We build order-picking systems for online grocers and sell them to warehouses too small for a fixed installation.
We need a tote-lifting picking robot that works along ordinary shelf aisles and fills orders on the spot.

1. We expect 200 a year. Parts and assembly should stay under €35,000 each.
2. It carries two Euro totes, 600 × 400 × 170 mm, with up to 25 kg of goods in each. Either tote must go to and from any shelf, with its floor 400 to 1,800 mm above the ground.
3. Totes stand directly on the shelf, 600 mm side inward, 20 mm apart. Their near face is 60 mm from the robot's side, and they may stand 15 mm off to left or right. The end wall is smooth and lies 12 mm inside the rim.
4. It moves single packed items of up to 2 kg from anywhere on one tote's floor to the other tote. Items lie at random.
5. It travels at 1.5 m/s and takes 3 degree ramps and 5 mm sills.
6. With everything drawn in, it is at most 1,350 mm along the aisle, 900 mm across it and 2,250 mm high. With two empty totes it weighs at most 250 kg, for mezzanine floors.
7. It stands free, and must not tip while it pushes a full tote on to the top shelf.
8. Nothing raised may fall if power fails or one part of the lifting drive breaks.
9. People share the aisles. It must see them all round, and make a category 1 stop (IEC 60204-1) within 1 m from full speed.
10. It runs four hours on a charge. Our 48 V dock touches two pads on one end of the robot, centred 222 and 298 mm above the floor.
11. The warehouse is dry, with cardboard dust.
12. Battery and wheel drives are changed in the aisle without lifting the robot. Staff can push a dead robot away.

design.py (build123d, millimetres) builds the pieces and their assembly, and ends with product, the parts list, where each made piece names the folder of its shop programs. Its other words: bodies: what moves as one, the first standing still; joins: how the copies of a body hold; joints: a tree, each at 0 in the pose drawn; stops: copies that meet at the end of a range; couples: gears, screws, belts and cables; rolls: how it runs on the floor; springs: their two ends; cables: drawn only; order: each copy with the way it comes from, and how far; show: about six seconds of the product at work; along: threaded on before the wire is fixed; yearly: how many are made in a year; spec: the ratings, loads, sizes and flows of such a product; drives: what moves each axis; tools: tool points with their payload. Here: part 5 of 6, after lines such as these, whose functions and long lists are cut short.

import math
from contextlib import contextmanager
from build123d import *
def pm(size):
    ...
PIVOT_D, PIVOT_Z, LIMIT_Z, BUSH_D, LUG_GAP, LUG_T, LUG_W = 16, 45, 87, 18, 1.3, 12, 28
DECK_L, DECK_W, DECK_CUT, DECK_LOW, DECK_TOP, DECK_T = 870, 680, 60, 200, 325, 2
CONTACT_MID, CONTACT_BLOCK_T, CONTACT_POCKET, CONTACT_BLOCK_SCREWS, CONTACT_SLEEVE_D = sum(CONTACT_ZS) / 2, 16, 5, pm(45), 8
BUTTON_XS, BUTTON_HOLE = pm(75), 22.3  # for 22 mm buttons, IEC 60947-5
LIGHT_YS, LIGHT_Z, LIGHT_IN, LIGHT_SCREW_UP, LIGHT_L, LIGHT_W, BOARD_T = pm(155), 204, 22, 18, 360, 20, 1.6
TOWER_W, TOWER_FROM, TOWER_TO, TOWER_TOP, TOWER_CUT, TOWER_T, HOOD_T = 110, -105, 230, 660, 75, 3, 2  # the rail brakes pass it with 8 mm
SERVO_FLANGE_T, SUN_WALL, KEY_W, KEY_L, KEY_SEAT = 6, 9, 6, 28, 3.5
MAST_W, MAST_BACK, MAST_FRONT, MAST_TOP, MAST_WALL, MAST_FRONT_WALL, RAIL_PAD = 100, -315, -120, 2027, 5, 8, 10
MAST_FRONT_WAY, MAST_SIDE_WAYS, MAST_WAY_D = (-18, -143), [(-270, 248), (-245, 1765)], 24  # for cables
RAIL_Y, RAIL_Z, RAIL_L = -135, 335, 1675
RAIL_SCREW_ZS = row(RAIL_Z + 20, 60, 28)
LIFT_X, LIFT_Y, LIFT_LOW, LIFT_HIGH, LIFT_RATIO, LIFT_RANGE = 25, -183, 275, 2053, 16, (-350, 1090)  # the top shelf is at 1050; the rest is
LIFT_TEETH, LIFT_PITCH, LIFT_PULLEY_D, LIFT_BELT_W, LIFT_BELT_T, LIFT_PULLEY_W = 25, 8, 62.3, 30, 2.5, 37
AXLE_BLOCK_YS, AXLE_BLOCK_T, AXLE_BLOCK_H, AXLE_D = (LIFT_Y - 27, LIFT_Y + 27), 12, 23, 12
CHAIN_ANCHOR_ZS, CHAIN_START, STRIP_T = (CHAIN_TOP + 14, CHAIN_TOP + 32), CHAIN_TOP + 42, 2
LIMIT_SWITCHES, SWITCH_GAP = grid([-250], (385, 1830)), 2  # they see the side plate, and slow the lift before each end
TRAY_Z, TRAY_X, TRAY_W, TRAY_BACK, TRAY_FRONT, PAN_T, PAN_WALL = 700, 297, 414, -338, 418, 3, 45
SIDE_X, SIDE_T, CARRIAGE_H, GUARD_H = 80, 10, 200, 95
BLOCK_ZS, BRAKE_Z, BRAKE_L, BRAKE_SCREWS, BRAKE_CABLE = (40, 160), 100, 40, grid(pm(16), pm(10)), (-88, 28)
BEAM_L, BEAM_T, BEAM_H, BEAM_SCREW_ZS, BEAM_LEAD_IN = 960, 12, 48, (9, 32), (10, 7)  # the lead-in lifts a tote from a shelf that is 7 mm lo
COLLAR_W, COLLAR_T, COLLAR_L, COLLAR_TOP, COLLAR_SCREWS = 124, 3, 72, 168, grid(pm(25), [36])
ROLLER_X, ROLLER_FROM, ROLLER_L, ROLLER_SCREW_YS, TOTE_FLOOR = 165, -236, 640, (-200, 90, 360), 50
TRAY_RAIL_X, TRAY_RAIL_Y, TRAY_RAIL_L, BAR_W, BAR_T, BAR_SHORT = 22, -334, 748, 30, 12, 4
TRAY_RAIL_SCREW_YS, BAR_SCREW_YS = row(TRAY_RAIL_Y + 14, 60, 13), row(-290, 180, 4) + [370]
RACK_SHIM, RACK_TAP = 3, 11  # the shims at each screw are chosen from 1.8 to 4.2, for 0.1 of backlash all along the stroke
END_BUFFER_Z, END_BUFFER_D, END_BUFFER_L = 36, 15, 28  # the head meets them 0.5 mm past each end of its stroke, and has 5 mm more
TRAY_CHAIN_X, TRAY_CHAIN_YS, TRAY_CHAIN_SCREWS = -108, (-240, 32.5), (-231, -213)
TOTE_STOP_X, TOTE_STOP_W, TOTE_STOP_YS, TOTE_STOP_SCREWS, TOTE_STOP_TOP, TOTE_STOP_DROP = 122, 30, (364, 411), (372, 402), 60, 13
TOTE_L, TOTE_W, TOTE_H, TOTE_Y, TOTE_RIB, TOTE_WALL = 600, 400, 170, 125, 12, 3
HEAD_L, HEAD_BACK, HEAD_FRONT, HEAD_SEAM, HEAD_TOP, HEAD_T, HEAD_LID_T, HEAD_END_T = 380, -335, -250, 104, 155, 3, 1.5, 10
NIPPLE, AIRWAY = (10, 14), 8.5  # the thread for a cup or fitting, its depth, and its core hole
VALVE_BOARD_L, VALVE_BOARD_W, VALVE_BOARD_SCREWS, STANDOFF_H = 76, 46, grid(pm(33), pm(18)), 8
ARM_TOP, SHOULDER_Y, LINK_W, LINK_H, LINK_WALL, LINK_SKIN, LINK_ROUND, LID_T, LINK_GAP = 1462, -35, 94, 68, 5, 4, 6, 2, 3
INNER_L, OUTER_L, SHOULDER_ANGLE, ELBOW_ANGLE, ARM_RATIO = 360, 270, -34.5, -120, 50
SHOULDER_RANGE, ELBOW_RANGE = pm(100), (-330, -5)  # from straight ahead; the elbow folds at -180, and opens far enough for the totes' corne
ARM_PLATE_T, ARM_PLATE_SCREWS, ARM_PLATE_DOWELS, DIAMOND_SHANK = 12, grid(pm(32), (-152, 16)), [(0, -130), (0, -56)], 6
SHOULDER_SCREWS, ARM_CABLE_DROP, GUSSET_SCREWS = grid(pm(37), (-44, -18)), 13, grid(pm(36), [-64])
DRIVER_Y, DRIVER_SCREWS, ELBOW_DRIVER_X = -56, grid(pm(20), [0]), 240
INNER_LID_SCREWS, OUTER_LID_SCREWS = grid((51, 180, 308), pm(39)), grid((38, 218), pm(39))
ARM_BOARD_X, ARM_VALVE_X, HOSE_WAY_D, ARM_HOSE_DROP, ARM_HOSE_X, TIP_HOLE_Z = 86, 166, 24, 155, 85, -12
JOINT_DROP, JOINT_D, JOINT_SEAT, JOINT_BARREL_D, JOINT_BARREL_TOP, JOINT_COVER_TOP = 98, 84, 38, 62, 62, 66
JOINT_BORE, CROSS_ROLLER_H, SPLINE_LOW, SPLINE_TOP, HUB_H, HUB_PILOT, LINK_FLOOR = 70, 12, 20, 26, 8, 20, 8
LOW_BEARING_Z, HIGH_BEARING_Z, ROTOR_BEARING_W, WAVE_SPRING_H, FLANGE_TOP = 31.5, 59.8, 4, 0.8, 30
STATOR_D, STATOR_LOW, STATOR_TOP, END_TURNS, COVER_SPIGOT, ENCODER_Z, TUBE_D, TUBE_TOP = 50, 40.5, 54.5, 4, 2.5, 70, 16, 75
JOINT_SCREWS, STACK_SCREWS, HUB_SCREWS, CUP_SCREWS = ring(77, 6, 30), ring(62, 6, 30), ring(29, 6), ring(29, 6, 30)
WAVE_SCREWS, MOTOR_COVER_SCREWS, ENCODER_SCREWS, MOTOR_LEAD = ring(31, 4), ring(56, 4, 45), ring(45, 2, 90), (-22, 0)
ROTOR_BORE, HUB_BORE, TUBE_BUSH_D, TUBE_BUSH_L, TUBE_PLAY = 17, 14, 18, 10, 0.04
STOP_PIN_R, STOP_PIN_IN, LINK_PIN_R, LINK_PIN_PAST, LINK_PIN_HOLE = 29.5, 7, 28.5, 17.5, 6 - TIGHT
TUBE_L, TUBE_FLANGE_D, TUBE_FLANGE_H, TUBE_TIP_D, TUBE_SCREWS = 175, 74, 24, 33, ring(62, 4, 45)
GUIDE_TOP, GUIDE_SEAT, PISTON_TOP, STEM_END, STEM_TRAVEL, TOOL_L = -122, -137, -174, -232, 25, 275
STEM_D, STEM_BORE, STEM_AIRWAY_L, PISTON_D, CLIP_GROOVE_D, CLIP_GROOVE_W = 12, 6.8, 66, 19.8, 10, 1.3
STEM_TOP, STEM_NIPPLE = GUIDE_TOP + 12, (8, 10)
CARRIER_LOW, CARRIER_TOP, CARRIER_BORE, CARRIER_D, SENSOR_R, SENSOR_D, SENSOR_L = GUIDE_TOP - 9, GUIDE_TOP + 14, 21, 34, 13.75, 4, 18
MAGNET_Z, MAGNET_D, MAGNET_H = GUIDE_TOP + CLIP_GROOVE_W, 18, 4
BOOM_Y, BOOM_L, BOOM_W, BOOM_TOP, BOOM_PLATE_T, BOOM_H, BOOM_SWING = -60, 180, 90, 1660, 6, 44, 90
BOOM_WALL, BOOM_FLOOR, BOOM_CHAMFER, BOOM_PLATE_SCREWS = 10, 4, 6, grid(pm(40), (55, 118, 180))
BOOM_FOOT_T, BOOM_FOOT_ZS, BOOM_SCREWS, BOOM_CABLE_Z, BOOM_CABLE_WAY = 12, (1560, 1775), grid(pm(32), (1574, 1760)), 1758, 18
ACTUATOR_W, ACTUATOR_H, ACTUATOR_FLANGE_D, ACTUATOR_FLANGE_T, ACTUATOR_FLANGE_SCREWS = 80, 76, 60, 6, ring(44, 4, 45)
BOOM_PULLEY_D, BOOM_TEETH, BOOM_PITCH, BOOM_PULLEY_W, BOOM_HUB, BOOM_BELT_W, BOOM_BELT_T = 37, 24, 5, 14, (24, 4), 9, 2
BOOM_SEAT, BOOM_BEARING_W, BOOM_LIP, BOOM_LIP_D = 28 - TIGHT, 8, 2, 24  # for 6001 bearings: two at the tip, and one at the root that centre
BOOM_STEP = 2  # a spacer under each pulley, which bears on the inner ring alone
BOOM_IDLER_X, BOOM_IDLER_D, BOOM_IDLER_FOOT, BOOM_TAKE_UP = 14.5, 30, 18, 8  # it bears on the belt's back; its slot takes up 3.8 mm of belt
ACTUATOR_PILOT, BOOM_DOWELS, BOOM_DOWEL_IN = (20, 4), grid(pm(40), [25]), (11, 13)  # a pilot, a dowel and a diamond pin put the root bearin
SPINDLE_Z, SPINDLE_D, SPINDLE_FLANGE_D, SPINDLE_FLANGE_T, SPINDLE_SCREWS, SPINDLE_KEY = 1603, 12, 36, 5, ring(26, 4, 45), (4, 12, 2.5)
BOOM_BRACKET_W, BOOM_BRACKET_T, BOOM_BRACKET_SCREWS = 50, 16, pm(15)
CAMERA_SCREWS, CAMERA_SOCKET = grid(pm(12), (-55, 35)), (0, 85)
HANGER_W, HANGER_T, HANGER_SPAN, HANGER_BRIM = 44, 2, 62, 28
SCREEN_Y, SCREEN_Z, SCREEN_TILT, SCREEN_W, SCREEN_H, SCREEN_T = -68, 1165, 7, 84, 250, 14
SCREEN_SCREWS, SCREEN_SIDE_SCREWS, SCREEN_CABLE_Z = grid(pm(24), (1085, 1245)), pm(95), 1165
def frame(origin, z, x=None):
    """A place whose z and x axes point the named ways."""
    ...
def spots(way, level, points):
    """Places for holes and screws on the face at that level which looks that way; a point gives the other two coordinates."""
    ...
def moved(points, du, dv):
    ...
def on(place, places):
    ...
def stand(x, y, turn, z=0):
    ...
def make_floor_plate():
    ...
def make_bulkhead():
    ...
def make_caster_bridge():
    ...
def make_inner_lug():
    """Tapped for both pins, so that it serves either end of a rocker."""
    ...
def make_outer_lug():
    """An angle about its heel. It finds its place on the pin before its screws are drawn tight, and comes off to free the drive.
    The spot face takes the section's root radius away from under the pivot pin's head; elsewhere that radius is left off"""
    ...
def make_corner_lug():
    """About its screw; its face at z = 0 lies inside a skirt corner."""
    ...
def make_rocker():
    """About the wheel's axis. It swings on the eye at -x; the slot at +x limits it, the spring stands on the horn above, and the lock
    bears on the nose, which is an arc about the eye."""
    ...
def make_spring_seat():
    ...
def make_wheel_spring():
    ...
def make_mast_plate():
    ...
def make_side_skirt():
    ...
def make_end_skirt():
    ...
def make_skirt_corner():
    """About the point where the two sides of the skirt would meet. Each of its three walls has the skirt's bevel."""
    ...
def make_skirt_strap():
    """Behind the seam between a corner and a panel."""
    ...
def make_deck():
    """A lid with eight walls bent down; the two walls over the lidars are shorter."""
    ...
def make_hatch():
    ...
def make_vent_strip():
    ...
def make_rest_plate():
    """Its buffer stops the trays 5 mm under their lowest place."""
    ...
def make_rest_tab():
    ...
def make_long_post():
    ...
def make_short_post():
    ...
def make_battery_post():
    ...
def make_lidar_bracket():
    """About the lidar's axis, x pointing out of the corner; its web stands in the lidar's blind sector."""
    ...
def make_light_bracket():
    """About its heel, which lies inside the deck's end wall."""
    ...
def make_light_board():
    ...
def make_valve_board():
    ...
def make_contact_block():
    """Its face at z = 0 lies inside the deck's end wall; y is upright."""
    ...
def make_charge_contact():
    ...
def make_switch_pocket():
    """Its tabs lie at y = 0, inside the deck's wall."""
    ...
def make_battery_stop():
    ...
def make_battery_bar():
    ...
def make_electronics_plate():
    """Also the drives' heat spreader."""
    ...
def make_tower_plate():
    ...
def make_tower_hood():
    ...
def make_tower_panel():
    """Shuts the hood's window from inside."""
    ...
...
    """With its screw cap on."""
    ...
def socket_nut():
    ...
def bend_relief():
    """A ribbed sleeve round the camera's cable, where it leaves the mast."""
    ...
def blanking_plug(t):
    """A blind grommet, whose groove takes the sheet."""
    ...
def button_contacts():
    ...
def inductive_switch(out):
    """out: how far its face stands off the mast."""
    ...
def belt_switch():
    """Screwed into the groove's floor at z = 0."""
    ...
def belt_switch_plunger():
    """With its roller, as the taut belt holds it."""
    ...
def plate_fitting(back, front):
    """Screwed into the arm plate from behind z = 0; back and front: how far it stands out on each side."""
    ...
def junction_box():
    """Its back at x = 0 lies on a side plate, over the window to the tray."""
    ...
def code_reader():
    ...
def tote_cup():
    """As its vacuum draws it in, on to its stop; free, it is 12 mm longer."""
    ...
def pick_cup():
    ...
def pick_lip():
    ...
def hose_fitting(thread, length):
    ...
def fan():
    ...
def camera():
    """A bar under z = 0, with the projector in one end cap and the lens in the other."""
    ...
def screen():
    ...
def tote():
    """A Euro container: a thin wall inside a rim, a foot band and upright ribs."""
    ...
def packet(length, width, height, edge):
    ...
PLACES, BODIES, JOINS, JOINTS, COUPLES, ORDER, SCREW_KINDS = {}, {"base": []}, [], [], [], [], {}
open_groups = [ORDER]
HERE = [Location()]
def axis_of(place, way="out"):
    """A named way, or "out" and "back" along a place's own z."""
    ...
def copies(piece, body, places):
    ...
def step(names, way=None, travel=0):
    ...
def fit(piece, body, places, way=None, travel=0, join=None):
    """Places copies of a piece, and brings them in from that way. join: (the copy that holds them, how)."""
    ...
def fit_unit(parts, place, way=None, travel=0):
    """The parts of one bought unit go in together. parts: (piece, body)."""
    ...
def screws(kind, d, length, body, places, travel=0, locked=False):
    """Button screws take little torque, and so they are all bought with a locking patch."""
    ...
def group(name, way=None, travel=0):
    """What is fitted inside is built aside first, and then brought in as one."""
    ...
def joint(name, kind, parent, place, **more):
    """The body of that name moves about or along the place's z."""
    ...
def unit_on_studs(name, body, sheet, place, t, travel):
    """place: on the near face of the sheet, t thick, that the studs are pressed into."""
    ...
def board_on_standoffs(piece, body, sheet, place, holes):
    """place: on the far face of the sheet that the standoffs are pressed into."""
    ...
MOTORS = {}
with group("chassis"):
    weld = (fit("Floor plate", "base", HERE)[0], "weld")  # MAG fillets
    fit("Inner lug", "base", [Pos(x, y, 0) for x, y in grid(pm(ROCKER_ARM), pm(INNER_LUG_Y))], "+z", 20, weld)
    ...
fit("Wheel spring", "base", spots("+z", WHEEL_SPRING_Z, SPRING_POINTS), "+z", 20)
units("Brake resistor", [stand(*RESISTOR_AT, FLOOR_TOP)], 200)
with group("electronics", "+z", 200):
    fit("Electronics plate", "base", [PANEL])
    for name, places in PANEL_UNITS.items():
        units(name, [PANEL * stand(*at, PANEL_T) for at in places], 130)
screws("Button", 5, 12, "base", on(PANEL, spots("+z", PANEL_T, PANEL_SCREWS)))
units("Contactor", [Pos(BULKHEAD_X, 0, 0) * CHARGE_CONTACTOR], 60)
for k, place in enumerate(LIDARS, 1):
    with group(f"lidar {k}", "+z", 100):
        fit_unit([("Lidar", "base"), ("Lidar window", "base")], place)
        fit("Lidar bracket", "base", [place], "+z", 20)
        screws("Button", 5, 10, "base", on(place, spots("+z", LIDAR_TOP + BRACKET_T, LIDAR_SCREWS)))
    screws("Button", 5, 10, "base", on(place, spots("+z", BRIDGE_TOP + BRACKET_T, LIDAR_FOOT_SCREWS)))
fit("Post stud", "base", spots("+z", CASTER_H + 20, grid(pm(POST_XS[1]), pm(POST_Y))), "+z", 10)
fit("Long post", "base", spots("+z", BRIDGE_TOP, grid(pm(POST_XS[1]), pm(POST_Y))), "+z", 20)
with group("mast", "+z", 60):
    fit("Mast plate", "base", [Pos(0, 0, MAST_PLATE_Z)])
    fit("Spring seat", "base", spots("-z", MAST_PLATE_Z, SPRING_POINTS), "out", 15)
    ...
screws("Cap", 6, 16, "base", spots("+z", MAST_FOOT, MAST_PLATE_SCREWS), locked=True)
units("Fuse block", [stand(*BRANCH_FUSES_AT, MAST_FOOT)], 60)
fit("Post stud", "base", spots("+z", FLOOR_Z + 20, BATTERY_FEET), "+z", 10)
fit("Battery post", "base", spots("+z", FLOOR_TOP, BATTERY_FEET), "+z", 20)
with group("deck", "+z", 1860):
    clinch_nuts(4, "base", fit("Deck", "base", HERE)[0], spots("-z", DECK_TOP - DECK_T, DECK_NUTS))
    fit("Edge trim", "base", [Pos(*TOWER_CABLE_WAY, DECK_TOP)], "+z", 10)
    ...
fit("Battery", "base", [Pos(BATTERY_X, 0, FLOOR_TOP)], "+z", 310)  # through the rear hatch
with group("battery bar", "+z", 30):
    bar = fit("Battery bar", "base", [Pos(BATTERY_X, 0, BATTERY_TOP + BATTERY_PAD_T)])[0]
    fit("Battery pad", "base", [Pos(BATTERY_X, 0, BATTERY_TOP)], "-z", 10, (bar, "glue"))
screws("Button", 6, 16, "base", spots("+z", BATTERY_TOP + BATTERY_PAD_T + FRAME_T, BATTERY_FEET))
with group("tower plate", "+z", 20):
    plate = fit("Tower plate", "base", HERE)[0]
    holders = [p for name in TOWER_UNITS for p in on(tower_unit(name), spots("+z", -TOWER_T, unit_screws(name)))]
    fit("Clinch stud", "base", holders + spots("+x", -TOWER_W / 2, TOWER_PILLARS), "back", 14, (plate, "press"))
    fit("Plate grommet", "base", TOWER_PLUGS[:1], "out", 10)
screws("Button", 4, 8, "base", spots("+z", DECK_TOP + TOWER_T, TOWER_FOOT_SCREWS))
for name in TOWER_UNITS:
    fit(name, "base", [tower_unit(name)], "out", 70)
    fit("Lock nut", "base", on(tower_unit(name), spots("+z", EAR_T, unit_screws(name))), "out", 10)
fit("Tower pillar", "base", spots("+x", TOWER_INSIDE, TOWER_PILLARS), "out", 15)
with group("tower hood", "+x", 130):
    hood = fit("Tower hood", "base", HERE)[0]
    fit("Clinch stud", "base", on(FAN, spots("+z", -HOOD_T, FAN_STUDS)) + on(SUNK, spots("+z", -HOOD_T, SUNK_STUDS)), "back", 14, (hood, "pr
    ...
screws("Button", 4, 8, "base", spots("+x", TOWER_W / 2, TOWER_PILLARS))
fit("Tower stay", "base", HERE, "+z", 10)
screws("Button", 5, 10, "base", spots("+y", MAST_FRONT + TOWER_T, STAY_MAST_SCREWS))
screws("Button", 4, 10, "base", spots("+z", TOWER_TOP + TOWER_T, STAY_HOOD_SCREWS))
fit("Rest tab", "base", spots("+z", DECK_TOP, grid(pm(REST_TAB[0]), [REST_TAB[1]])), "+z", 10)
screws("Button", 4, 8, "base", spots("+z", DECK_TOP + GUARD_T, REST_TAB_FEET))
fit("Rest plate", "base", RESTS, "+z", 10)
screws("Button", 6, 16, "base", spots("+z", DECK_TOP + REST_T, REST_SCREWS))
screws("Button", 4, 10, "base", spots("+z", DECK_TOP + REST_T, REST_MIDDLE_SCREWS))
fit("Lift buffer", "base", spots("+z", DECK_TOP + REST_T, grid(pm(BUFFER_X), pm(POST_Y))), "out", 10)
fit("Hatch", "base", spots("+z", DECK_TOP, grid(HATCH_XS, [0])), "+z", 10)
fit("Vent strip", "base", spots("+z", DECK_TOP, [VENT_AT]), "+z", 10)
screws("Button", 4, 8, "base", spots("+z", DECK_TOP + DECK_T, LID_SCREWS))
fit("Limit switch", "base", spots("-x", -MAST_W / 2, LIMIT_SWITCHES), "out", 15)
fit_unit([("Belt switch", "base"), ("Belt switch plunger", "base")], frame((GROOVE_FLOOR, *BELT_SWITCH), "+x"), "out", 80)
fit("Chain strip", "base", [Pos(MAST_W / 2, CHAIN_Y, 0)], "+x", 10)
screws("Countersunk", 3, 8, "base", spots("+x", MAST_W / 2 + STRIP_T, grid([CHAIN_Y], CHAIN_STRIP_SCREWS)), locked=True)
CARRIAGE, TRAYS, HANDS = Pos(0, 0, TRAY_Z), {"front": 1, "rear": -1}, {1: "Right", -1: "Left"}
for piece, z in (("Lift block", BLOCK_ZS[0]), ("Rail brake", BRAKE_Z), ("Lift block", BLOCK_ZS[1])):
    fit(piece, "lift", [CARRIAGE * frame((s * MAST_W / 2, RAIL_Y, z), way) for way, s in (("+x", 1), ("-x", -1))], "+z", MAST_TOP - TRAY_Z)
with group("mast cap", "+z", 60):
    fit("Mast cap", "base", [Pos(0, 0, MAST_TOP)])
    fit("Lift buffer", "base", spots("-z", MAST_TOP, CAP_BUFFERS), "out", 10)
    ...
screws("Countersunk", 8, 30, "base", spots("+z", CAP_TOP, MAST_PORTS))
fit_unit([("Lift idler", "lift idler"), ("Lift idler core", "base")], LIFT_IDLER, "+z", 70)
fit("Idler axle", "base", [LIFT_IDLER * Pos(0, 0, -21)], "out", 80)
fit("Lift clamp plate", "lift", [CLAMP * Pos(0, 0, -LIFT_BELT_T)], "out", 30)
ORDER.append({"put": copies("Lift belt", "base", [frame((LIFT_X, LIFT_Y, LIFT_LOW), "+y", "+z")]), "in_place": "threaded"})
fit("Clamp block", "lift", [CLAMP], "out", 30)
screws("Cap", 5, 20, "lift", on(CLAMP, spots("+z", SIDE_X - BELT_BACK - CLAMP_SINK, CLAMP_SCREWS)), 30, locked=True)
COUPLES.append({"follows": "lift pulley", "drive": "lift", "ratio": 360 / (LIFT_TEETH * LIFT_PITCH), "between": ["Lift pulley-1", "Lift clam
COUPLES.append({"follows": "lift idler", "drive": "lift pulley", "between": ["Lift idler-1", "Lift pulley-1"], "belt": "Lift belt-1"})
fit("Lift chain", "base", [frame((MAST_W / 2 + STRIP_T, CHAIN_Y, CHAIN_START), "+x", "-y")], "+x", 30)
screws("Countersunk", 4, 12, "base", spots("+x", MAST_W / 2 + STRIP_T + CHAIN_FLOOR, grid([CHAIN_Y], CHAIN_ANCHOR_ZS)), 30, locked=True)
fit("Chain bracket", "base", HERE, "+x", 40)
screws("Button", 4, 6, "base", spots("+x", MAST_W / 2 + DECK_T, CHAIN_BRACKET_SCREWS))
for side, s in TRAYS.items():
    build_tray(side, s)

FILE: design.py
# The cross beams come last, so that the carriage takes its width from the rails.
with group("rear beam", "-y", 80):
    beam = fit("Cross beam", "lift", [CARRIAGE * stand(0, TRAY_BACK, 180)])[0]
    fit("Mast collar", "lift", [CARRIAGE], "+y", 20)
    screws("Button", 5, 12, "lift", on(CARRIAGE, spots("+y", TRAY_BACK + COLLAR_T, COLLAR_SCREWS)))
    fit("Cable duct", "lift", [CARRIAGE * Pos(0, TRAY_BACK, 0)], "+y", 10, (beam, "glue"))
    fit("Extractor buffer", "lift", on(CARRIAGE, spots("+y", TRAY_BACK, END_BUFFERS)), "out", 15)
with group("front beam", "+y", 40):
    fit("Cross beam", "lift", [CARRIAGE * Pos(0, TRAY_FRONT, 0)])
    fit("Extractor buffer", "lift", on(CARRIAGE, spots("-y", TRAY_FRONT, END_BUFFERS)), "out", 15)
for way, level in (("-y", TRAY_BACK - BEAM_T), ("+y", TRAY_FRONT + BEAM_T)):
    screws("Button", 6, 25, "lift", on(CARRIAGE, spots(way, level, BEAM_SIDE_SCREWS)))
    screws("Button", 5, 18, "lift", on(CARRIAGE, spots(way, level, BEAM_PAN_SCREWS)))
# The controller lets the trays pass the arm only when that is folded and the boom is centred.
joint("lift", "slide", "base", CARRIAGE * Pos(0, RAIL_Y, BRAKE_Z), range=LIFT_RANGE)

# ---------------------------------------------------------------- arm
SHOULDER = Pos(0, SHOULDER_Y, ARM_TOP)
INNER = SHOULDER * Pos(0, 0, -LINK_H - LINK_GAP) * Rot(0, 0, 90 + SHOULDER_ANGLE)
CARTRIDGES = {"shoulder": SHOULDER * Pos(0, 0, -JOINT_DROP) * Rot(0, 0, 90), "elbow": INNER * Pos(INNER_L, 0, -JOINT_DROP)}
OUTER = CARTRIDGES["elbow"] * Pos(0, 0, -HUB_H) * Rot(0, 0, ELBOW_ANGLE)
TOOL = OUTER * Pos(OUTER_L, 0, -LINK_H)


def build_cartridge(name, fixed, angle):
    """One joint: frameless motor, hollow rotor in two bearings, strain wave gear, crossed roller bearing and two encoders."""
    at, rotor = CARTRIDGES[name], f"{name} rotor"
    driven = at * Rot(0, 0, angle)
    rings = [("Rotor bearing outer ring", fixed), ("Rotor bearing inner ring", rotor)]
    with group(f"{name} cartridge", "-z", 50):
        housing = fit("Joint housing", fixed, [at])[0]
        low = fit_unit(rings, at * Pos(0, 0, LOW_BEARING_Z), "+z", 35)
        coils = fit("Joint stator", fixed, [at], "+z", 20, (housing, "glue"))[0]
        with group(f"{name} rotor shaft", "-z", 70):
            shaft = fit("Rotor shaft", rotor, [at])[0]
            fit("Tube bush", rotor, [at], "+z", 15, (shaft, "press"))
        magnets = fit("Joint rotor", rotor, [at], "+z", 35, (shaft, "glue"))[0]
        high = fit_unit(rings, at * Pos(0, 0, HIGH_BEARING_Z), "+z", 15)
        fit("Wave spring", fixed, [at * Pos(0, 0, HIGH_BEARING_Z + ROTOR_BEARING_W)], "+z", 10)
        fit("Motor cover", fixed, [at], "+z", 15)
        JOINS.extend([[low[0], housing, "glue"], [low[1], shaft, "press"], [high[1], shaft, "press"]])
        screws("Cap", 3, 10, fixed, on(at, spots("+z", JOINT_COVER_TOP, MOTOR_COVER_SCREWS)))
        fit("Motor encoder ring", rotor, [at], "+z", 10, (shaft, "glue"))
        fit("Encoder board", fixed, [at], "+z", 10)
        screws("Cap", 3, 10, fixed, on(at, spots("+z", ENCODER_Z + BOARD_T, ENCODER_SCREWS)))
        wave = fit("Wave generator", rotor, [at], "-z", 30)[0]
        screws("Cap", 3, 6, rotor, on(at, spots("-z", SPLINE_LOW + 3.2, WAVE_SCREWS)), locked=True)
        fit("Circular spline", fixed, [at], "-z", 30)
        fit("Joint spacer", fixed, [at], "-z", 25)
        with group(f"{name} output", "-z", 80):
            outer, inner = copies("Cross roller outer ring", fixed, [at]) + copies("Cross roller inner ring", name, [driven])
            step([outer, inner])
            fit("Stop pin", fixed, on(at, spots("-z", STOP_PIN_IN, [(STOP_PIN_R, 0)])), "-z", 10, (outer, "press"))
            cup = fit("Flexspline", name, [driven], "+z", 10)[0]
            screws("Cap", 4, 12, name, on(driven, spots("+z", CROSS_ROLLER_H + 3, CUP_SCREWS)))
            hub = fit("Output hub", name, [driven], "-z", 15)[0]
            tube = fit("Cable tube", name, [driven], "+z", 35, (hub, "glue"))[0]
        screws("Cap", 3, 30, fixed, on(at, spots("-z", 3.2, STACK_SCREWS)))
        fit("Output encoder ring", name, [driven], "+z", 10, (tube, "glue"))
        fit("Cable liner", name, [driven], "+z", 90, (tube, "glue"))
    joint(rotor, "hinge", fixed, at * Pos(0, 0, STATOR_LOW))
    COUPLES.append({"follows": rotor, "drive": name, "ratio": -ARM_RATIO, "between": [wave, cup], "unit": True})
    MOTORS[name] = [coils, magnets]


def build_link(piece, body, place, floor, pins):
    with group(f"{body} link", "-z", 60):
        link = fit(piece, body, [place])[0]
        for at in on(place, spots("+z", floor, pins)):
            pin = fit("Link pin", body, [at * Pos(0, 0, -LINK_FLOOR)], "+z", 50, (link, "press"))[0]
            fit("Pin buffer", body, [at], "+z", 40, (pin, "press"))
    screws("Cap", 4, 25, body, on(place, spots("-z", floor - LINK_FLOOR, HUB_SCREWS)))


with group("arm", "+y", 30):
    fit("Shoulder housing", "base", [SHOULDER])
    plate = fit("Arm plate", "base", [Pos(0, MAST_FRONT, ARM_TOP)], "-y", 10)[0]
    screws("Cap", 6, 20, "base", spots("-y", MAST_FRONT + 6.5, moved(SHOULDER_SCREWS, 0, ARM_TOP)))
    for piece, place in zip(("Dowel", "Diamond pin"), spots("+y", MAST_FRONT - 7, moved(ARM_PLATE_DOWELS, 0, ARM_TOP))):
        fit(piece, "base", [place], "-y", 15, (plate, "press"))
    for piece, z in (("Arm plug", ARM_CABLE_Z), ("Hose union", ARM_HOSE_Z)):
        fit(piece, "base", spots("+y", MAST_FRONT, [(0, z)]), "back", 30)
    build_cartridge("shoulder", "base", SHOULDER_ANGLE)
    screws("Cap", 4, 50, "base", on(CARTRIDGES["shoulder"], spots("-z", 0, JOINT_SCREWS)))
    GUSSET = SHOULDER * Pos(0, 0, -LINK_H)
    with group("shoulder driver", "-z", 30):
        fit("Shoulder gusset", "base", [GUSSET])
        fit("Joint driver", "base", [GUSSET * Pos(0, DRIVER_Y, STANDOFF_H)], "+z", 10)
        screws("Tapping", 2.9, 9.5, "base", on(GUSSET, spots("+z", STANDOFF_H + BOARD_T, moved(DRIVER_SCREWS, 0, DRIVER_Y))))
    screws("Button", 4, 8, "base", on(GUSSET, spots("-z", -2, GUSSET_SCREWS)))
    build_link("Inner link", "shoulder", INNER, -SHOULDER_WELL, SHOULDER_PINS)
    build_cartridge("elbow", "shoulder", ELBOW_ANGLE)
    lid = INNER * Pos(0, 0, -LINK_H)
    with group("inner lid", "-z", 30):
        board_on_standoffs("Joint driver", "shoulder", fit("Inner lid", "shoulder", [lid])[0], lid * Pos(ELBOW_DRIVER_X, 0, 0), DRIVER_SCREWS)
        fit("Lid grommet", "shoulder", [lid * Pos(ARM_HOSE_X, 0, 0)], "+z", 10)
    screws("Button", 4, 10, "shoulder", on(lid, spots("-z", 0, INNER_LID_SCREWS)))
    fit("Elbow collar", "shoulder", [CARTRIDGES["elbow"]], "-z", 50)
    screws("Cap", 4, 50, "shoulder", on(CARTRIDGES["elbow"], spots("-z", -3, JOINT_SCREWS)))
    build_link("Outer link", "elbow", OUTER, 0, ELBOW_PINS)
    lid = OUTER * Pos(0, 0, -LINK_H)
    with group("outer lid", "-z", 50):
        sheet = fit("Outer lid", "elbow", [lid])[0]
        board_on_standoffs("Valve board", "elbow", sheet, lid * Pos(ARM_BOARD_X, 0, 0), VALVE_BOARD_SCREWS)
        unit_on_studs("Vacuum valve", "elbow", sheet, lid * Pos(ARM_VALVE_X, 0, LID_T), LID_T, 20)
        fit("Lid grommet", "elbow", [lid * Pos(OUTER_L, 0, 0)], "+z", 10)
    screws("Button", 4, 10, "elbow", on(lid, spots("-z", 0, OUTER_LID_SCREWS)))
    with group("suction tool", "-z", 20):
        fit("Guide bush", "elbow", [TOOL])
        fit("Stem spring", "elbow", [TOOL * Pos(0, 0, PISTON_TOP)], "-z", 45)
        fit("Pick stem", "stem", [TOOL], "-z", 75)
        step(copies("Stem clip", "stem", [TOOL * Pos(0, 0, GUIDE_TOP)]), axis_of(TOOL * frame((0, 0, 0), "-x")), 20)
        fit("Stem magnet", "stem", [TOOL * Pos(0, 0, MAGNET_Z)], "+z", 15, ("Pick stem-1", "glue"))
        fit("Stem fitting", "stem", [TOOL * Pos(0, 0, STEM_TOP)], "out", 15)
        fit_unit([("Pick cup", "stem"), ("Pick cup lip", "stem")], TOOL * frame((0, 0, STEM_END), "-z"), "out", 15)
        fit("Suction tube", "elbow", [TOOL], "+z", 70, ("Guide bush-1", "glue"))
        # The switch is on while the stem hangs free, and goes off when it has risen 3 mm, or if its lead breaks. That stops the lift: from 400 mm/s
        # at 8 m/s2, with 5 ms of delay, after 15 of the stem's 25 mm.
        with group("stem sensor", "+z", 140):
            holder = fit("Sensor carrier", "elbow", [TOOL], join=("Guide bush-1", "glue"))[0]
            fit("Stem sensor", "elbow", [TOOL * Pos(0, -SENSOR_R, GUIDE_TOP)], "+z", 20, (holder, "glue"))
    screws("Cap", 4, 35, "elbow", on(TOOL, spots("-z", -TUBE_FLANGE_H, TUBE_SCREWS)), locked=True)
screws("Cap", 6, 20, "base", spots("+y", MAST_FRONT + ARM_PLATE_T, moved(ARM_PLATE_SCREWS, 0, ARM_TOP)))
joint("shoulder", "hinge", "base", CARTRIDGES["shoulder"], range=[end - SHOULDER_ANGLE for end in SHOULDER_RANGE])
joint("elbow", "hinge", "shoulder", CARTRIDGES["elbow"], range=[end - ELBOW_ANGLE for end in ELBOW_RANGE])
joint("stem", "slide", "elbow", TOOL * Pos(0, 0, GUIDE_SEAT), range=(0, STEM_TRAVEL))

# ---------------------------------------------------------------- screen, camera, totes and goods
fit("Screen holder", "base", HERE, "+y", 20)

screws("Button", 5, 10, "base", spots("+y", MAST_FRONT + DECK_T, SCREEN_SCREWS))
fit("Screen", "base", [SCREEN], "out", 20)
screws("Button", 4, 8, "base", on(SCREEN, screen_side_screws(SCREEN_W / 2)))
BOOM_TIP, BOOM_IDLER = BOOM * Pos(0, BOOM_L, 0), BOOM * Pos(*BOOM_IDLER_AT, 0)


def fit_boom_pulley(body, at):
    fit("Pulley spacer", body, [at * Pos(0, 0, BOOM_HUB_Z)], "+z", 30)
    fit("Boom key", body, [at * Pos(SPINDLE_D / 2 - SPINDLE_KEY[2], 0, SPINDLE_KEY_Z)], "+x", 8)
    pulley = fit("Boom pulley", body, [at * Pos(0, 0, BOOM_BELT_Z)], "+z", 30)[0]
    fit("Boom washer", body, [at * Pos(0, 0, BOOM_PULLEY_TOP)], "+z", 10)
    screws("Button", 4, 10, body, [at * Pos(0, 0, BOOM_PULLEY_TOP + 1.5)])
    return pulley


with group("camera boom", "+y", 20):
    MOTORS["boom"] = fit_unit([("Boom actuator", "base"), ("Boom actuator output", "boom")], BOOM)
    fit("Boom plate", "boom", [BOOM * Pos(0, 0, BOOM_UNDER)], "-z", 10)
    screws("Button", 5, 14, "boom", on(BOOM, spots("-z", BOOM_UNDER, ACTUATOR_FLANGE_SCREWS)))
    with group("boom trough", "-z", 20):
        trough = fit("Boom body", "boom", [BOOM])[0]
        for body, at, z in (("camera", BOOM_TIP, 0), ("camera", BOOM_TIP, BOOM_BEARING_W), ("base", BOOM, BOOM_BEARING_W)):
            outer, _ = fit_unit([("Boom bearing outer ring", "boom"), ("Boom bearing inner ring", body)], at * Pos(0, 0, BOOM_BEARING_Z + z), "+z", 45)
            JOINS.append([outer, trough, "press"])
        fit("Dowel", "boom", on(BOOM, spots("+z", BOOM_UNDER - BOOM_DOWEL_IN[0], BOOM_DOWELS[:1])), "+z", 15, (trough, "press"))
        fit("Diamond pin", "boom", [BOOM * frame((*BOOM_DOWELS[1], BOOM_TOP), "-z", "+y")], "+z", 15, (trough, "press"))
        with group("boom bracket", "-z", 42):
            fit("Boom bracket", "base", [BOOM])
            fit("Boom spindle", "base", [BOOM], "+z", 10)
            screws("Cap", 4, 20, "base", on(BOOM, spots("-z", SPINDLE_Z - BOOM_BRACKET_T, SPINDLE_SCREWS)), locked=True)
            fit("Boom spacer", "base", [BOOM * Pos(0, 0, BOOM_BEARING_Z)], "+z", 45)
        fixed = fit_boom_pulley("base", BOOM)
        with group("camera", "-z", 45):
            fit("Boom spindle", "camera", [BOOM_TIP])
            fit("Camera hanger", "camera", HERE, "-z", 10)
            screws("Button", 4, 6, "camera", on(BOOM_TIP, spots("-z", SPINDLE_Z - HANGER_T, SPINDLE_SCREWS)))
            fit("Camera", "camera", [CAMERA], "back", 30)
            screws("Button", 5, 10, "camera", on(CAMERA, spots("+z", HANGER_T, CAMERA_SCREWS)))
        follower = fit_boom_pulley("camera", BOOM_TIP)
        loop = copies("Boom belt", "boom", [BOOM * Pos(0, 0, BOOM_BELT_Z)])
        open_groups[-1].append({"put": loop, "in_place": "wound"})
        # The idler is slid against the belt until each strand has 40 N, and locked, before the trough is shut.
        fit_unit([("Boom idler", "boom idler"), ("Boom idler post", "boom")], BOOM_IDLER, "+z", 45)
        fit("Idler washer", "boom", on(BOOM_IDLER, spots("-z", BOOM_LOW, [(0, 0)])), "out", 5)
        screws("Button", 6, 16, "boom", on(BOOM_IDLER, spots("-z", BOOM_LOW - 1.6, [(0, 0)])))
    screws("Button", 4, 14, "boom", on(BOOM, spots("+z", BOOM_TOP, BOOM_PLATE_SCREWS)))
    fit("Boom foot", "base", HERE, "-y", 10)
    screws("Cap", 6, 16, "base", spots("-y", MAST_FRONT + 6.5, BOOM_FOOT_SCREWS), locked=True)
screws("Cap", 6, 20, "base", spots("+y", BOOM_ROOT, BOOM_SCREWS))
fit("Bend relief", "base", spots("+y", BOOM_ROOT, [(0, BOOM_CABLE_Z)]), "out", 12, ("Boom foot-1", "press"))
joint("boom", "hinge", "base", BOOM * Pos(0, 0, BOOM_TOP), range=pm(BOOM_SWING))
joint("boom idler", "hinge", "boom", BOOM_IDLER * Pos(0, 0, BOOM_BELT_Z))
joint("camera", "hinge", "boom", BOOM_TIP * Pos(0, 0, BOOM_HUB_Z))
COUPLES.append({"follows": "camera", "drive": "boom", "ratio": -1, "between": [follower, fixed], "belt": loop[0]})
# Goods: piece, x, y, turn, and how many lie on each other.
GOODS = {"front": [("Crisp bag", -25, 181, 3, 1), ("Snack bar", -54, -3, 92, 1), ("Tea box", -82, -170, 103, 1), ("Chocolate box", 75, -43, 61, 1)],
         "rear": [("Snack bar", x, y, turn, 3) for x, y, turn in ((-120, -160, 95), (0, -150, 80), (120, -160, 98), (-110, 130, 82), (0, 125, 88), (115, 130, 96))]}
SNACK_BAR_H = 26
for (side, s), piece in zip(TRAYS.items(), ("Order tote", "Storage tote")):
    place, head = CARRIAGE * Pos(s * TRAY_X, TOTE_Y, TOTE_FLOOR), f"{side} extractor"
    with group(f"{side} tote", "+y", 620):
        box = fit(piece, head, [place])[0]
        for item, x, y, turn, count in GOODS[side]:
            under = box
            for k in range(count):
                under = fit(item, head, [place * stand(x, y, turn + (0, 7, -6)[k], 5 + k * SNACK_BAR_H)], "+z", 180, (under, "rests"))[0]
    ORDER[-1]["aside"] = {MOTORS[f"{side} tote stop"][1]: [0, 0, -TOTE_STOP_DROP]}


def placed(piece, shape):
    return [place * shape for place in PLACES[piece]]


if __name__ == "__main__":
    assembly = Compound(children=[
        *placed("Floor plate", make_floor_plate()),  # Floor plate
        *placed("Inner lug", make_inner_lug()),  # Inner lug
        *placed("Bulkhead", make_bulkhead()),  # Bulkhead
        *placed("Caster bridge", make_caster_bridge()),  # Caster bridge
        *placed("Battery stop", make_battery_stop()),  # Battery stop
        *placed("Corner lug", make_corner_lug()),  # Corner lug
        *placed("Rocker lock", rocker_lock()),  # Rocker lock
        *placed("Rocker lock shoe", rocker_lock_shoe()),  # Rocker lock shoe
        *placed("Caster plate", caster_plate()),  # Caster plate
        *placed("Caster fork", caster_fork()),  # Caster fork
        *placed("Caster wheel", caster_wheel()),  # Caster wheel
        *placed("Wheel gear", gear_case(80, 60)),  # Wheel gear
        *placed("Wheel sun gear", gear_input(80, 60)),  # Wheel sun gear
        *placed("Wheel gear output", wheel_gear_output()),  # Wheel gear output
        *placed("Wheel motor", servo_case(60)),  # Wheel motor
        *placed("Wheel motor rotor", servo_rotor(60)),  # Wheel motor rotor
        *placed("Rocker", make_rocker()),  # Rocker
        *placed("Pivot bush", flanged_bush()),  # Pivot bush
        *placed("Wheel hub", wheel_hub()),  # Wheel hub
        *placed("Tyre", wheel_tyre()),  # Tyre
        *placed("Wheel washer", sleeve(6.6, 28, 3)),  # Wheel washer
        *placed("Spring seat", make_spring_seat()),  # Spring seat
        *placed("Outer lug", make_outer_lug()),  # Outer lug
        *placed("Rocker pin", shoulder_screw(PIVOT_D, 30, 12, 18)),  # Rocker pin
        *placed("Skirt corner", make_skirt_corner()),  # Skirt corner
        *placed("Clinch nut M5", clinch_nut(5, 8.7, 2)),  # Clinch nut M5
        *placed("Skirt strap", make_skirt_strap()),  # Skirt strap
        *placed("Clinch nut M4", clinch_nut(4, 7.9, 2)),  # Clinch nut M4
        *placed("Side skirt", make_side_skirt()),  # Side skirt
        *placed("End skirt", make_end_skirt()),  # End skirt
        *placed("Wheel spring", make_wheel_spring()),  # Wheel spring
        *placed("Brake resistor", unit("Brake resistor")),  # Brake resistor
        *placed("Electronics plate", make_electronics_plate()),  # Electronics plate
        *placed("Servo drive", unit("Servo drive")),  # Servo drive
        *placed("Converter", unit("Converter")),  # Converter
        *placed("Vacuum pump", unit("Vacuum pump")),  # Vacuum pump
        *placed("Pump relay", unit("Pump relay")),  # Pump relay
        *placed("Contactor", unit("Contactor")),  # Contactor
        *placed("Fuse block", unit("Fuse block")),  # Fuse block
        *placed("Lidar", lidar()),  # Lidar
        *placed("Lidar window", lidar_window()),  # Lidar window
        *placed("Lidar bracket", make_lidar_bracket()),  # Lidar bracket
        *placed("Post stud", threaded_rod(6, 20)),  # Post stud
        *placed("Long post", make_long_post()),  # Long post
        *placed("Mast plate", make_mast_plate()),  # Mast plate
        *placed("Tail plate", make_tail_plate()),  # Tail plate
        *placed("Tail bearing outer ring", sleeve(27.6, 42, 12)),  # Tail bearing outer ring
        *placed("Tail bearing inner ring", sleeve(20, 27, 12)),  # Tail bearing inner ring
        *placed("Mast", make_mast()),  # Mast
        *placed("Mast grommet", grommet(MAST_WAY_D, MAST_WALL)),  # Mast grommet
        *placed("Lift pulley", toothed_pulley(LIFT_PULLEY_D, LIFT_TEETH, LIFT_PITCH, LIFT_PULLEY_W, 20, (27, 2.5), KEY_W)),  # Lift pulley
        *placed("Lift shaft", make_lift_shaft()),  # Lift shaft
        *placed("Key", key(KEY_W, KEY_L)),  # Key
        *placed("Lift gear", gear_case(80, 80)),  # Lift gear
        *placed("Lift sun gear", gear_input(80, 80)),  # Lift sun gear
        *placed("Lift gear output", lift_gear_output()),  # Lift gear output
        *placed("Lift motor", servo_case(80)),  # Lift motor
        *placed("Lift motor rotor", servo_rotor(80)),  # Lift motor rotor
        *placed("Lift flange", make_lift_flange()),  # Lift flange
        *placed("Lift rail", rail(20, RAIL_L, [z - RAIL_Z for z in RAIL_SCREW_ZS])),  # Lift rail
        *placed("Mast cover", make_mast_cover()),  # Mast cover
        *placed("Short post", make_short_post()),  # Short post
        *placed("Battery post", make_battery_post()),  # Battery post
        *placed("Deck", make_deck()),  # Deck
        *placed("Edge trim", edge_trim()),  # Edge trim
        *placed("Service socket", service_socket()),  # Service socket
        *placed("Socket nut", socket_nut()),  # Socket nut
        *placed("Contact block", make_contact_block()),  # Contact block
        *placed("Charge contact", make_charge_contact()),  # Charge contact
        *placed("Terminal sleeve", sleeve(4.3, CONTACT_SLEEVE_D, CONTACT_BLOCK_T - CONTACT_POCKET)),  # Terminal sleeve
        *placed("Terminal washer", sleeve(4.3, 12, 1)),  # Terminal washer
        *placed("Switch pocket", make_switch_pocket()),  # Switch pocket
        *placed("Main switch", main_switch()),  # Main switch
        *placed("Push button", push_button()),  # Push button
        *placed("Button contacts", button_contacts()),  # Button contacts
        *placed("Light bracket", make_light_bracket()),  # Light bracket
        *placed("Clinch nut M3", clinch_nut(3, 6.3, 1.5)),  # Clinch nut M3
        *placed("Light board", make_light_board()),  # Light board
        *placed("Battery", battery()),  # Battery
        *placed("Battery bar", make_battery_bar()),  # Battery bar
        *placed("Battery pad", battery_pad()),  # Battery pad
        *placed("Tower plate", make_tower_plate()),  # Tower plate
        *placed("Clinch stud", clinch_stud()),  # Clinch stud
        *placed("Navigation computer", unit("Navigation computer")),  # Navigation computer
        *placed("Lock nut", lock_nut()),  # Lock nut
        *placed("Vision computer", unit("Vision computer")),  # Vision computer
        *placed("Safety controller", unit("Safety controller")),  # Safety controller
        *placed("Network switch", unit("Network switch")),  # Network switch
        *placed("Backup battery", unit("Backup battery")),  # Backup battery
        *placed("Tower pillar", pillar()),  # Tower pillar
        *placed("Tower hood", make_tower_hood()),  # Tower hood
        *placed("Tower panel", make_tower_panel()),  # Tower panel
        *placed("Tower stay", make_tower_stay()),  # Tower stay
        *placed("Bend relief", bend_relief()),  # Bend relief
        *placed("Plate grommet", blanking_plug(TOWER_T)),  # Plate grommet
        *placed("Hood grommet", blanking_plug(HOOD_T)),  # Hood grommet
        *placed("Release switch", release_switch()),  # Release switch
        *placed("Fan", fan()),  # Fan
        *placed("Stop collar", sleeve(BUTTON_HOLE, 56, 2)),  # Stop collar
        *placed("Stop button", stop_button()),  # Stop button
        *placed("Stop contacts", button_contacts()),  # Stop contacts
        *placed("Rest tab", make_rest_tab()),  # Rest tab
        *placed("Rest plate", make_rest_plate()),  # Rest plate
        *placed("Lift buffer", buffer(20, 16, 4)),  # Lift buffer
        *placed("Hatch", make_hatch()),  # Hatch
        *placed("Vent strip", make_vent_strip()),  # Vent strip
        *placed("Limit switch", inductive_switch(SIDE_X - MAST_W / 2 - SWITCH_GAP)),  # Limit switch
        *placed("Belt switch", belt_switch()),  # Belt switch
        *placed("Belt switch plunger", belt_switch_plunger()),  # Belt switch plunger
        *placed("Chain strip", make_chain_strip()),  # Chain strip
        *placed("Cross beam", make_cross_beam()),  # Cross beam
        *placed("Mast collar", make_mast_collar()),  # Mast collar
        *placed("Cable duct", cable_duct()),  # Cable duct
        *placed("Side plate", make_side_plate()),  # Side plate
        *placed("Lift block", rail_block(20)),  # Lift block
        *placed("Rail brake", rail_brake()),  # Rail brake
        *placed("Left guide", make_left_guide()),  # Left guide
        *placed("Clamp block", make_clamp_block()),  # Clamp block
        *placed("Lift clamp plate", clamp_plate()),  # Lift clamp plate
        *placed("Junction box", junction_box()),  # Junction box
        *placed("Tray pan", make_tray_pan()),  # Tray pan
        *placed("Rail bar", make_rail_bar()),  # Rail bar
        *placed("Extractor rail", rail(15, TRAY_RAIL_L, [y - TRAY_RAIL_Y for y in TRAY_RAIL_SCREW_YS])),  # Extractor rail
        *placed("Extractor block", rail_block(15)),  # Extractor block
        *placed("Extractor gear", gear_case(40, 40)),  # Extractor gear
        *placed("Extractor sun gear", gear_input(40, 40)),  # Extractor sun gear
        *placed("Extractor gear output", reach_gear_output()),  # Extractor gear output
        *placed("Extractor motor", servo_case(40)),  # Extractor motor
        *placed("Extractor motor rotor", servo_rotor(40)),  # Extractor motor rotor
        *placed("Drive bracket", make_drive_bracket()),  # Drive bracket
        *placed("Pinion", pinion()),  # Pinion
        *placed("Slip hub", slip_hub()),  # Slip hub
        *placed("Pinion washer", sleeve(3.2, 15, 1)),  # Pinion washer
        *placed("Rack bar", make_rack_bar()),  # Rack bar
        *placed("Rack shim", sleeve(6, 12, RACK_SHIM)),  # Rack shim
        *placed("Rack", rack()),  # Rack
        *placed("Tote stop", tote_stop()),  # Tote stop
        *placed("Tote stop blade", tote_stop_blade()),  # Tote stop blade
        *placed("Head shoe", make_head_shoe()),  # Head shoe
        *placed("Tray chain", energy_chain("tray", TRAY_CHAIN_YS[1] - TRAY_CHAIN_YS[0], [y - TRAY_CHAIN_YS[0] for y in TRAY_CHAIN_SCREWS], True)),  # Tray chain
        *placed("Chain end", chain_end()),  # Chain end
        *placed("Roller track", roller_track()),  # Roller track
        *placed("Right head body", make_right_head_body()),  # Right head body
        *placed("Left head body", make_left_head_body()),  # Left head body
        *placed("Head lug", make_head_lug()),  # Head lug
        *placed("Standoff", sleeve(3, 4.2, STANDOFF_H)),  # Standoff
        *placed("Valve board", make_valve_board()),  # Valve board
        *placed("Vacuum valve", unit("Vacuum valve")),  # Vacuum valve
        *placed("Head grommet", grommet(HOSE_WAY_D, HEAD_T)),  # Head grommet
        *placed("Hose fitting", hose_fitting(NIPPLE[0], 13)),  # Hose fitting
        *placed("Cup stem", make_cup_stem()),  # Cup stem
        *placed("Tote cup", tote_cup()),  # Tote cup
        *placed("Head pad", make_head_pad()),  # Head pad
        *placed("Code reader", code_reader()),  # Code reader
        *placed("Head end", make_head_end()),  # Head end
        *placed("Head lid", make_head_lid()),  # Head lid
        *placed("Right guard", make_right_guard()),  # Right guard
        *placed("Right guide", make_right_guide()),  # Right guide
        *placed("Stop box", stop_box()),  # Stop box
        *placed("Left guard", make_left_guard()),  # Left guard
        *placed("Extractor buffer", buffer(END_BUFFER_D, END_BUFFER_L, 10)),  # Extractor buffer
        *placed("Mast cap", make_mast_cap()),  # Mast cap
        *placed("Axle block", make_axle_block()),  # Axle block
        *placed("Axle nut block", make_axle_nut_block()),  # Axle nut block
        *placed("Lift idler", toothed_pulley(LIFT_PULLEY_D, LIFT_TEETH, LIFT_PITCH, LIFT_PULLEY_W, 18.06)),  # Lift idler
        *placed("Lift idler core", idler_core(AXLE_D, 18, -20.9, 20.9, LIFT_PULLEY_W)),  # Lift idler core
        *placed("Idler axle", shoulder_screw(AXLE_D, 55, 10, 16)),  # Idler axle
        *placed("Lift belt", belt(LIFT_HIGH - LIFT_LOW, LIFT_PULLEY_D, LIFT_BELT_T, LIFT_BELT_W)),  # Lift belt
        *placed("Chain bracket", make_chain_bracket()),  # Chain bracket
        *placed("Lift chain", energy_chain("lift", 560, [CHAIN_START - z for z in CHAIN_ANCHOR_ZS], False)),  # Lift chain
        *placed("Shoulder housing", make_shoulder_housing()),  # Shoulder housing
        *placed("Arm plate", make_arm_plate()),  # Arm plate
        *placed("Dowel", dowel(5, 16)),  # Dowel
        *placed("Diamond pin", diamond_pin()),  # Diamond pin
        *placed("Arm plug", plate_fitting(22, 0)),  # Arm plug
        *placed("Hose union", plate_fitting(22, 12)),  # Hose union
        *placed("Joint housing", make_joint_housing()),  # Joint housing
        *placed("Rotor bearing outer ring", rotor_bearing_outer()),  # Rotor bearing outer ring
        *placed("Rotor bearing inner ring", rotor_bearing_inner()),  # Rotor bearing inner ring
        *placed("Wave spring", sleeve(29.4, 31.8, WAVE_SPRING_H)),  # Wave spring
        *placed("Tube bush", sleeve(TUBE_D + 0.1, TUBE_BUSH_D + 0.04, ENCODER_Z - 1, ENCODER_Z - 1 - TUBE_BUSH_L)),  # Tube bush
        *placed("Joint stator", stator()),  # Joint stator
        *placed("Rotor shaft", make_rotor_shaft()),  # Rotor shaft
        *placed("Joint rotor", magnet_rotor()),  # Joint rotor
        *placed("Motor cover", make_motor_cover()),  # Motor cover
        *placed("Motor encoder ring", motor_ring()),  # Motor encoder ring
        *placed("Encoder board", encoder_board()),  # Encoder board
        *placed("Wave generator", wave_generator()),  # Wave generator
        *placed("Circular spline", circular_spline()),  # Circular spline
        *placed("Joint spacer", make_joint_spacer()),  # Joint spacer
        *placed("Cross roller outer ring", cross_roller_outer()),  # Cross roller outer ring
        *placed("Cross roller inner ring", cross_roller_inner()),  # Cross roller inner ring

        *placed("Stop pin", dowel(5, 2 * STOP_PIN_IN)),  # Stop pin
        *placed("Flexspline", flexspline()),  # Flexspline
        *placed("Output hub", make_output_hub()),  # Output hub
        *placed("Cable tube", make_cable_tube()),  # Cable tube
        *placed("Output encoder ring", sleeve(TUBE_D + 0.06, 28, TUBE_TOP, TUBE_TOP - 2.5)),  # Output encoder ring
        *placed("Cable liner", cable_liner()),  # Cable liner
        *placed("Shoulder gusset", make_shoulder_gusset()),  # Shoulder gusset
        *placed("Joint driver", joint_driver()),  # Joint driver
        *placed("Inner link", make_inner_link()),  # Inner link
        *placed("Link pin", dowel(6, 14)),  # Link pin
        *placed("Pin buffer", sleeve(5.96, 10, 6)),  # Pin buffer
        *placed("Inner lid", make_inner_lid()),  # Inner lid
        *placed("Elbow collar", make_elbow_collar()),  # Elbow collar
        *placed("Outer link", make_outer_link()),  # Outer link
        *placed("Outer lid", make_outer_lid()),  # Outer lid
        *placed("Lid grommet", grommet(HOSE_WAY_D, LID_T)),  # Lid grommet
        *placed("Guide bush", make_guide_bush()),  # Guide bush
        *placed("Stem spring", make_stem_spring()),  # Stem spring
        *placed("Pick stem", make_pick_stem()),  # Pick stem
        *placed("Stem clip", e_clip()),  # Stem clip
        *placed("Stem fitting", hose_fitting(STEM_NIPPLE[0], 8)),  # Stem fitting
        *placed("Pick cup", pick_cup()),  # Pick cup
        *placed("Pick cup lip", pick_lip()),  # Pick cup lip
        *placed("Suction tube", make_suction_tube()),  # Suction tube
        *placed("Stem magnet", sleeve(STEM_D, MAGNET_D, MAGNET_H)),  # Stem magnet
        *placed("Sensor carrier", make_sensor_carrier()),  # Sensor carrier
        *placed("Stem sensor", dowel(SENSOR_D, SENSOR_L)),  # Stem sensor
        *placed("Screen holder", make_screen_holder()),  # Screen holder
        *placed("Screen", screen()),  # Screen
        *placed("Camera", camera()),  # Camera
        *placed("Camera hanger", make_camera_hanger()),  # Camera hanger
        *placed("Boom body", make_boom_body()),  # Boom body
        *placed("Boom plate", make_boom_plate()),  # Boom plate
        *placed("Boom foot", make_boom_foot()),  # Boom foot
        *placed("Boom bracket", make_boom_bracket()),  # Boom bracket
        *placed("Boom spindle", make_boom_spindle()),  # Boom spindle
        *placed("Boom actuator", boom_actuator()),  # Boom actuator
        *placed("Boom actuator output", boom_actuator_output()),  # Boom actuator output
        *placed("Boom bearing outer ring", sleeve(17.5, 28, BOOM_BEARING_W)),  # Boom bearing outer ring
        *placed("Boom bearing inner ring", sleeve(SPINDLE_D, 17, BOOM_BEARING_W)),  # Boom bearing inner ring
        *placed("Boom spacer", sleeve(SPINDLE_D + 0.1, 16, BOOM_BEARING_W)),  # Boom spacer
        *placed("Pulley spacer", sleeve(SPINDLE_D + 0.1, 16, BOOM_STEP)),  # Pulley spacer
        *placed("Boom idler", sleeve(10.06, BOOM_IDLER_D, BOOM_BELT_Z + BOOM_PULLEY_W / 2, BOOM_BELT_Z - BOOM_PULLEY_W / 2)),  # Boom idler
        *placed("Boom idler post", boom_idler_post()),  # Boom idler post
        *placed("Idler washer", sleeve(6.4, 18, 1.6)),  # Idler washer
        *placed("Boom key", key(*SPINDLE_KEY[:2])),  # Boom key
        *placed("Boom pulley", toothed_pulley(BOOM_PULLEY_D, BOOM_TEETH, BOOM_PITCH, BOOM_PULLEY_W, SPINDLE_D, BOOM_HUB, SPINDLE_KEY[0])),  # Boom pulley
        *placed("Boom washer", sleeve(4.3, 20, 1.5)),  # Boom washer
        *placed("Boom belt", boom_belt()),  # Boom belt
        *placed("Order tote", tote()),  # Order tote
        *placed("Crisp bag", packet(200, 140, 36, 15)),  # Crisp bag
        *placed("Snack bar", packet(200, 62, SNACK_BAR_H, 11)),  # Snack bar
        *placed("Tea box", packet(110, 62, 60, 2)),  # Tea box
        *placed("Chocolate box", packet(175, 88, 14, 2)),  # Chocolate box
        *placed("Storage tote", tote()),  # Storage tote
        *placed("Button screw M3x8 with nylon patch", button_screw(3, 8)),  # Button screw M3x8 with nylon patch
        *placed("Button screw M4x6 with nylon patch", button_screw(4, 6)),  # Button screw M4x6 with nylon patch
        *placed("Button screw M4x8 with nylon patch", button_screw(4, 8)),  # Button screw M4x8 with nylon patch
        *placed("Button screw M4x10 with nylon patch", button_screw(4, 10)),  # Button screw M4x10 with nylon patch
        *placed("Button screw M4x12 with nylon patch", button_screw(4, 12)),  # Button screw M4x12 with nylon patch
        *placed("Button screw M4x14 with nylon patch", button_screw(4, 14)),  # Button screw M4x14 with nylon patch
        *placed("Button screw M4x16 with nylon patch", button_screw(4, 16)),  # Button screw M4x16 with nylon patch
        *placed("Button screw M4x18 with nylon patch", button_screw(4, 18)),  # Button screw M4x18 with nylon patch
        *placed("Button screw M4x20 with nylon patch", button_screw(4, 20)),  # Button screw M4x20 with nylon patch
        *placed("Button screw M4x30 with nylon patch", button_screw(4, 30)),  # Button screw M4x30 with nylon patch
        *placed("Button screw M5x8 with nylon patch", button_screw(5, 8)),  # Button screw M5x8 with nylon patch
        *placed("Button screw M5x10 with nylon patch", button_screw(5, 10)),  # Button screw M5x10 with nylon patch
        *placed("Button screw M5x12 with nylon patch", button_screw(5, 12)),  # Button screw M5x12 with nylon patch
        *placed("Button screw M5x14 with nylon patch", button_screw(5, 14)),  # Button screw M5x14 with nylon patch
        *placed("Button screw M5x16 with nylon patch", button_screw(5, 16)),  # Button screw M5x16 with nylon patch
        *placed("Button screw M5x18 with nylon patch", button_screw(5, 18)),  # Button screw M5x18 with nylon patch
        *placed("Button screw M5x40 with nylon patch", button_screw(5, 40)),  # Button screw M5x40 with nylon patch
        *placed("Button screw M6x16 with nylon patch", button_screw(6, 16)),  # Button screw M6x16 with nylon patch
        *placed("Button screw M6x20 with nylon patch", button_screw(6, 20)),  # Button screw M6x20 with nylon patch
        *placed("Button screw M6x25 with nylon patch", button_screw(6, 25)),  # Button screw M6x25 with nylon patch
        *placed("Cap screw M3x6", cap_screw(3, 6)),  # Cap screw M3x6
        *placed("Cap screw M3x6 with nylon patch", cap_screw(3, 6)),  # Cap screw M3x6 with nylon patch
        *placed("Cap screw M3x8", cap_screw(3, 8)),  # Cap screw M3x8
        *placed("Cap screw M3x10", cap_screw(3, 10)),  # Cap screw M3x10
        *placed("Cap screw M3x12", cap_screw(3, 12)),  # Cap screw M3x12
        *placed("Cap screw M3x30", cap_screw(3, 30)),  # Cap screw M3x30
        *placed("Cap screw M4x8 with nylon patch", cap_screw(4, 8)),  # Cap screw M4x8 with nylon patch
        *placed("Cap screw M4x12", cap_screw(4, 12)),  # Cap screw M4x12
        *placed("Cap screw M4x16", cap_screw(4, 16)),  # Cap screw M4x16
        *placed("Cap screw M4x18", cap_screw(4, 18)),  # Cap screw M4x18
        *placed("Cap screw M4x20 with nylon patch", cap_screw(4, 20)),  # Cap screw M4x20 with nylon patch
        *placed("Cap screw M4x25", cap_screw(4, 25)),  # Cap screw M4x25
        *placed("Cap screw M4x35 with nylon patch", cap_screw(4, 35)),  # Cap screw M4x35 with nylon patch
        *placed("Cap screw M4x50", cap_screw(4, 50)),  # Cap screw M4x50
        *placed("Cap screw M5x16", cap_screw(5, 16)),  # Cap screw M5x16
        *placed("Cap screw M5x20 with nylon patch", cap_screw(5, 20)),  # Cap screw M5x20 with nylon patch
        *placed("Cap screw M5x35 with nylon patch", cap_screw(5, 35)),  # Cap screw M5x35 with nylon patch
        *placed("Cap screw M6x12 with nylon patch", cap_screw(6, 12)),  # Cap screw M6x12 with nylon patch
        *placed("Cap screw M6x16", cap_screw(6, 16)),  # Cap screw M6x16
        *placed("Cap screw M6x16 with nylon patch", cap_screw(6, 16)),  # Cap screw M6x16 with nylon patch
        *placed("Cap screw M6x20", cap_screw(6, 20)),  # Cap screw M6x20
        *placed("Cap screw M6x20 with nylon patch", cap_screw(6, 20)),  # Cap screw M6x20 with nylon patch
        *placed("Cap screw M6x30 with nylon patch", cap_screw(6, 30)),  # Cap screw M6x30 with nylon patch
        *placed("Cap screw M8x12 with nylon patch", cap_screw(8, 12)),  # Cap screw M8x12 with nylon patch
        *placed("Cap screw M8x25", cap_screw(8, 25)),  # Cap screw M8x25
        *placed("Cap screw M8x30 with nylon patch", cap_screw(8, 30)),  # Cap screw M8x30 with nylon patch
        *placed("Countersunk screw M3x8 with nylon patch", countersunk_screw(3, 8)),  # Countersunk screw M3x8 with nylon patch
        *placed("Countersunk screw M4x12 with nylon patch", countersunk_screw(4, 12)),  # Countersunk screw M4x12 with nylon patch
        *placed("Countersunk screw M8x30", countersunk_screw(8, 30)),  # Countersunk screw M8x30
        *placed("Set screw M6x30 with nylon patch", set_screw(6, 30)),  # Set screw M6x30 with nylon patch
        *placed("Tapping screw 2.9x9.5", tapping_screw(2.9, 9.5)),  # Tapping screw 2.9x9.5
    ])


# ================================================================ cables and hoses
# Rails
#   battery  48 V, 100 A peak for 2 s, on 16 and 10 mm2: battery, main switch, and the 60 A fuse in the first fuse block; it feeds the two drive contactors and,
#            through a 15 A fuse on 1.5 mm2, the converter. The charge contacts join it through a third contactor, and are dead unless the robot is docked.
#   drives   48 V, 100 A peak: behind two contactors in series. From the second fuse block each load has its own fuse and its own pair of cores: the lift's
#            drive 30 A on 4 mm2, each wheel's 20 A on 2.5 mm2, the arm 10 A on 1.5 mm2, the trays 10 A on 1.5 mm2 with 4 A and 0.75 mm2 to each head, the boom 2 A.
#   control  24 V, 20 A on 2.5 mm2: from the converter to the first fuse block. The pump (4 A) has a 7.5 A fuse on 1 mm2, the tower's computers 10 A on 1.5 mm2,
#            the safety controller, with all that it switches, 5 A on 0.75 mm2, the trays 5 A on 0.5 mm2, the arm 2 A on 0.25 mm2.
#   backup   24 V, 3 A, 36 Wh: the buffer module in the tower, charged from the control rail. With the battery flat it keeps the safety controller and the charge
#            contactor's coil alive, so that the dock can wake the robot; and it feeds the release switch, whatever the main switch does.
#   service  48 V 30 A and 24 V 20 A on 4 mm2: a service pack on the socket in the deck's end wall feeds both rails through fuses and diodes of their own, behind
#            battery, main fuse and converter. The trays of a dead robot are then jogged up from the screen, off the hatches or off what lies under them.
# Loads
#   wheel and lift motors, brakes and encoders: a servo drive each, by one hybrid cable (1.5 and 2.5 mm2); the drives share the brake resistor.
#   extractor motors with their own drives, brakes and encoders, rail brakes, tote stops and tray stop buttons: the junction boxes, fed by three
#   chain cables (48 V; 24 V with the rail brakes' pair and the stop loop; buses).
#   shoulder and elbow motors and their encoders: a joint driver each, behind the arm's plug. In the joints the cores are loose FEP wires that twist
#   singly: the 48 V pair in one sleeve, and 24 V, buses and safe torque off in another. The boom's actuator has its own drive.
#   vacuum valves with their vacuum switches, code readers and the stem sensor: a valve board each. A valve is open without power and has a check
#   valve behind it, so that a cup keeps its vacuum. The hose has a swivel fitting at each end, and turns in the elbow without twisting.
#   lidars, limit switches, belt switch, tower stop button, reset and start buttons, contactor coils, rail brakes, rocker locks, pump relay and floor
#   lights: safety controller. The pump runs only while a vacuum switch asks for it, about a third of the time, and never after a stop or on the dock.
#   The 24 V loads then take 240 W on average, which leaves 190 W for the drives over four hours.
#   screen and tower fan: navigation computer.  camera: vision computer.  The chassis takes the drives' heat.
# Buses: the navigation computer is master of one CAN line to all drives, and of a terminated RS-485 line to each valve board; they join the trunks
# at the second fuse block.
# Stops are of category 1: a button or lidar makes every drive brake. The wheels slow at 1.6 m/s2, within their grip: from 1.5 m/s that takes 0.95 s
# and 0.7 m, and the lidars' field reaches 1.2 m ahead. Contactors open and brakes shut when the encoders show standstill, or after 1.2 s. Weight can't
# turn the arm's joints; without power their drivers short the motors.
# With the trays above their picking height, which it reads from the lift's encoder, the safety controller holds the wheels to 0.3 m/s and stops them at 0.8 m/s2.
# The selector on the tower frees both wheel brakes from the backup battery, by a lead and a diode to each, and stays set while a dead robot is pushed;
# its second contact bars the drives.
# The extractors push one at a time, with 150 N at most, only with the rockers locked, and stop if the inertial unit feels the mast lean. If a pinion has slipped,
# its head finds its zero again on the rear buffer.
CABLES = []
RED, HOSE = "#b8261c rubber", "#2f6fc0 plastic"
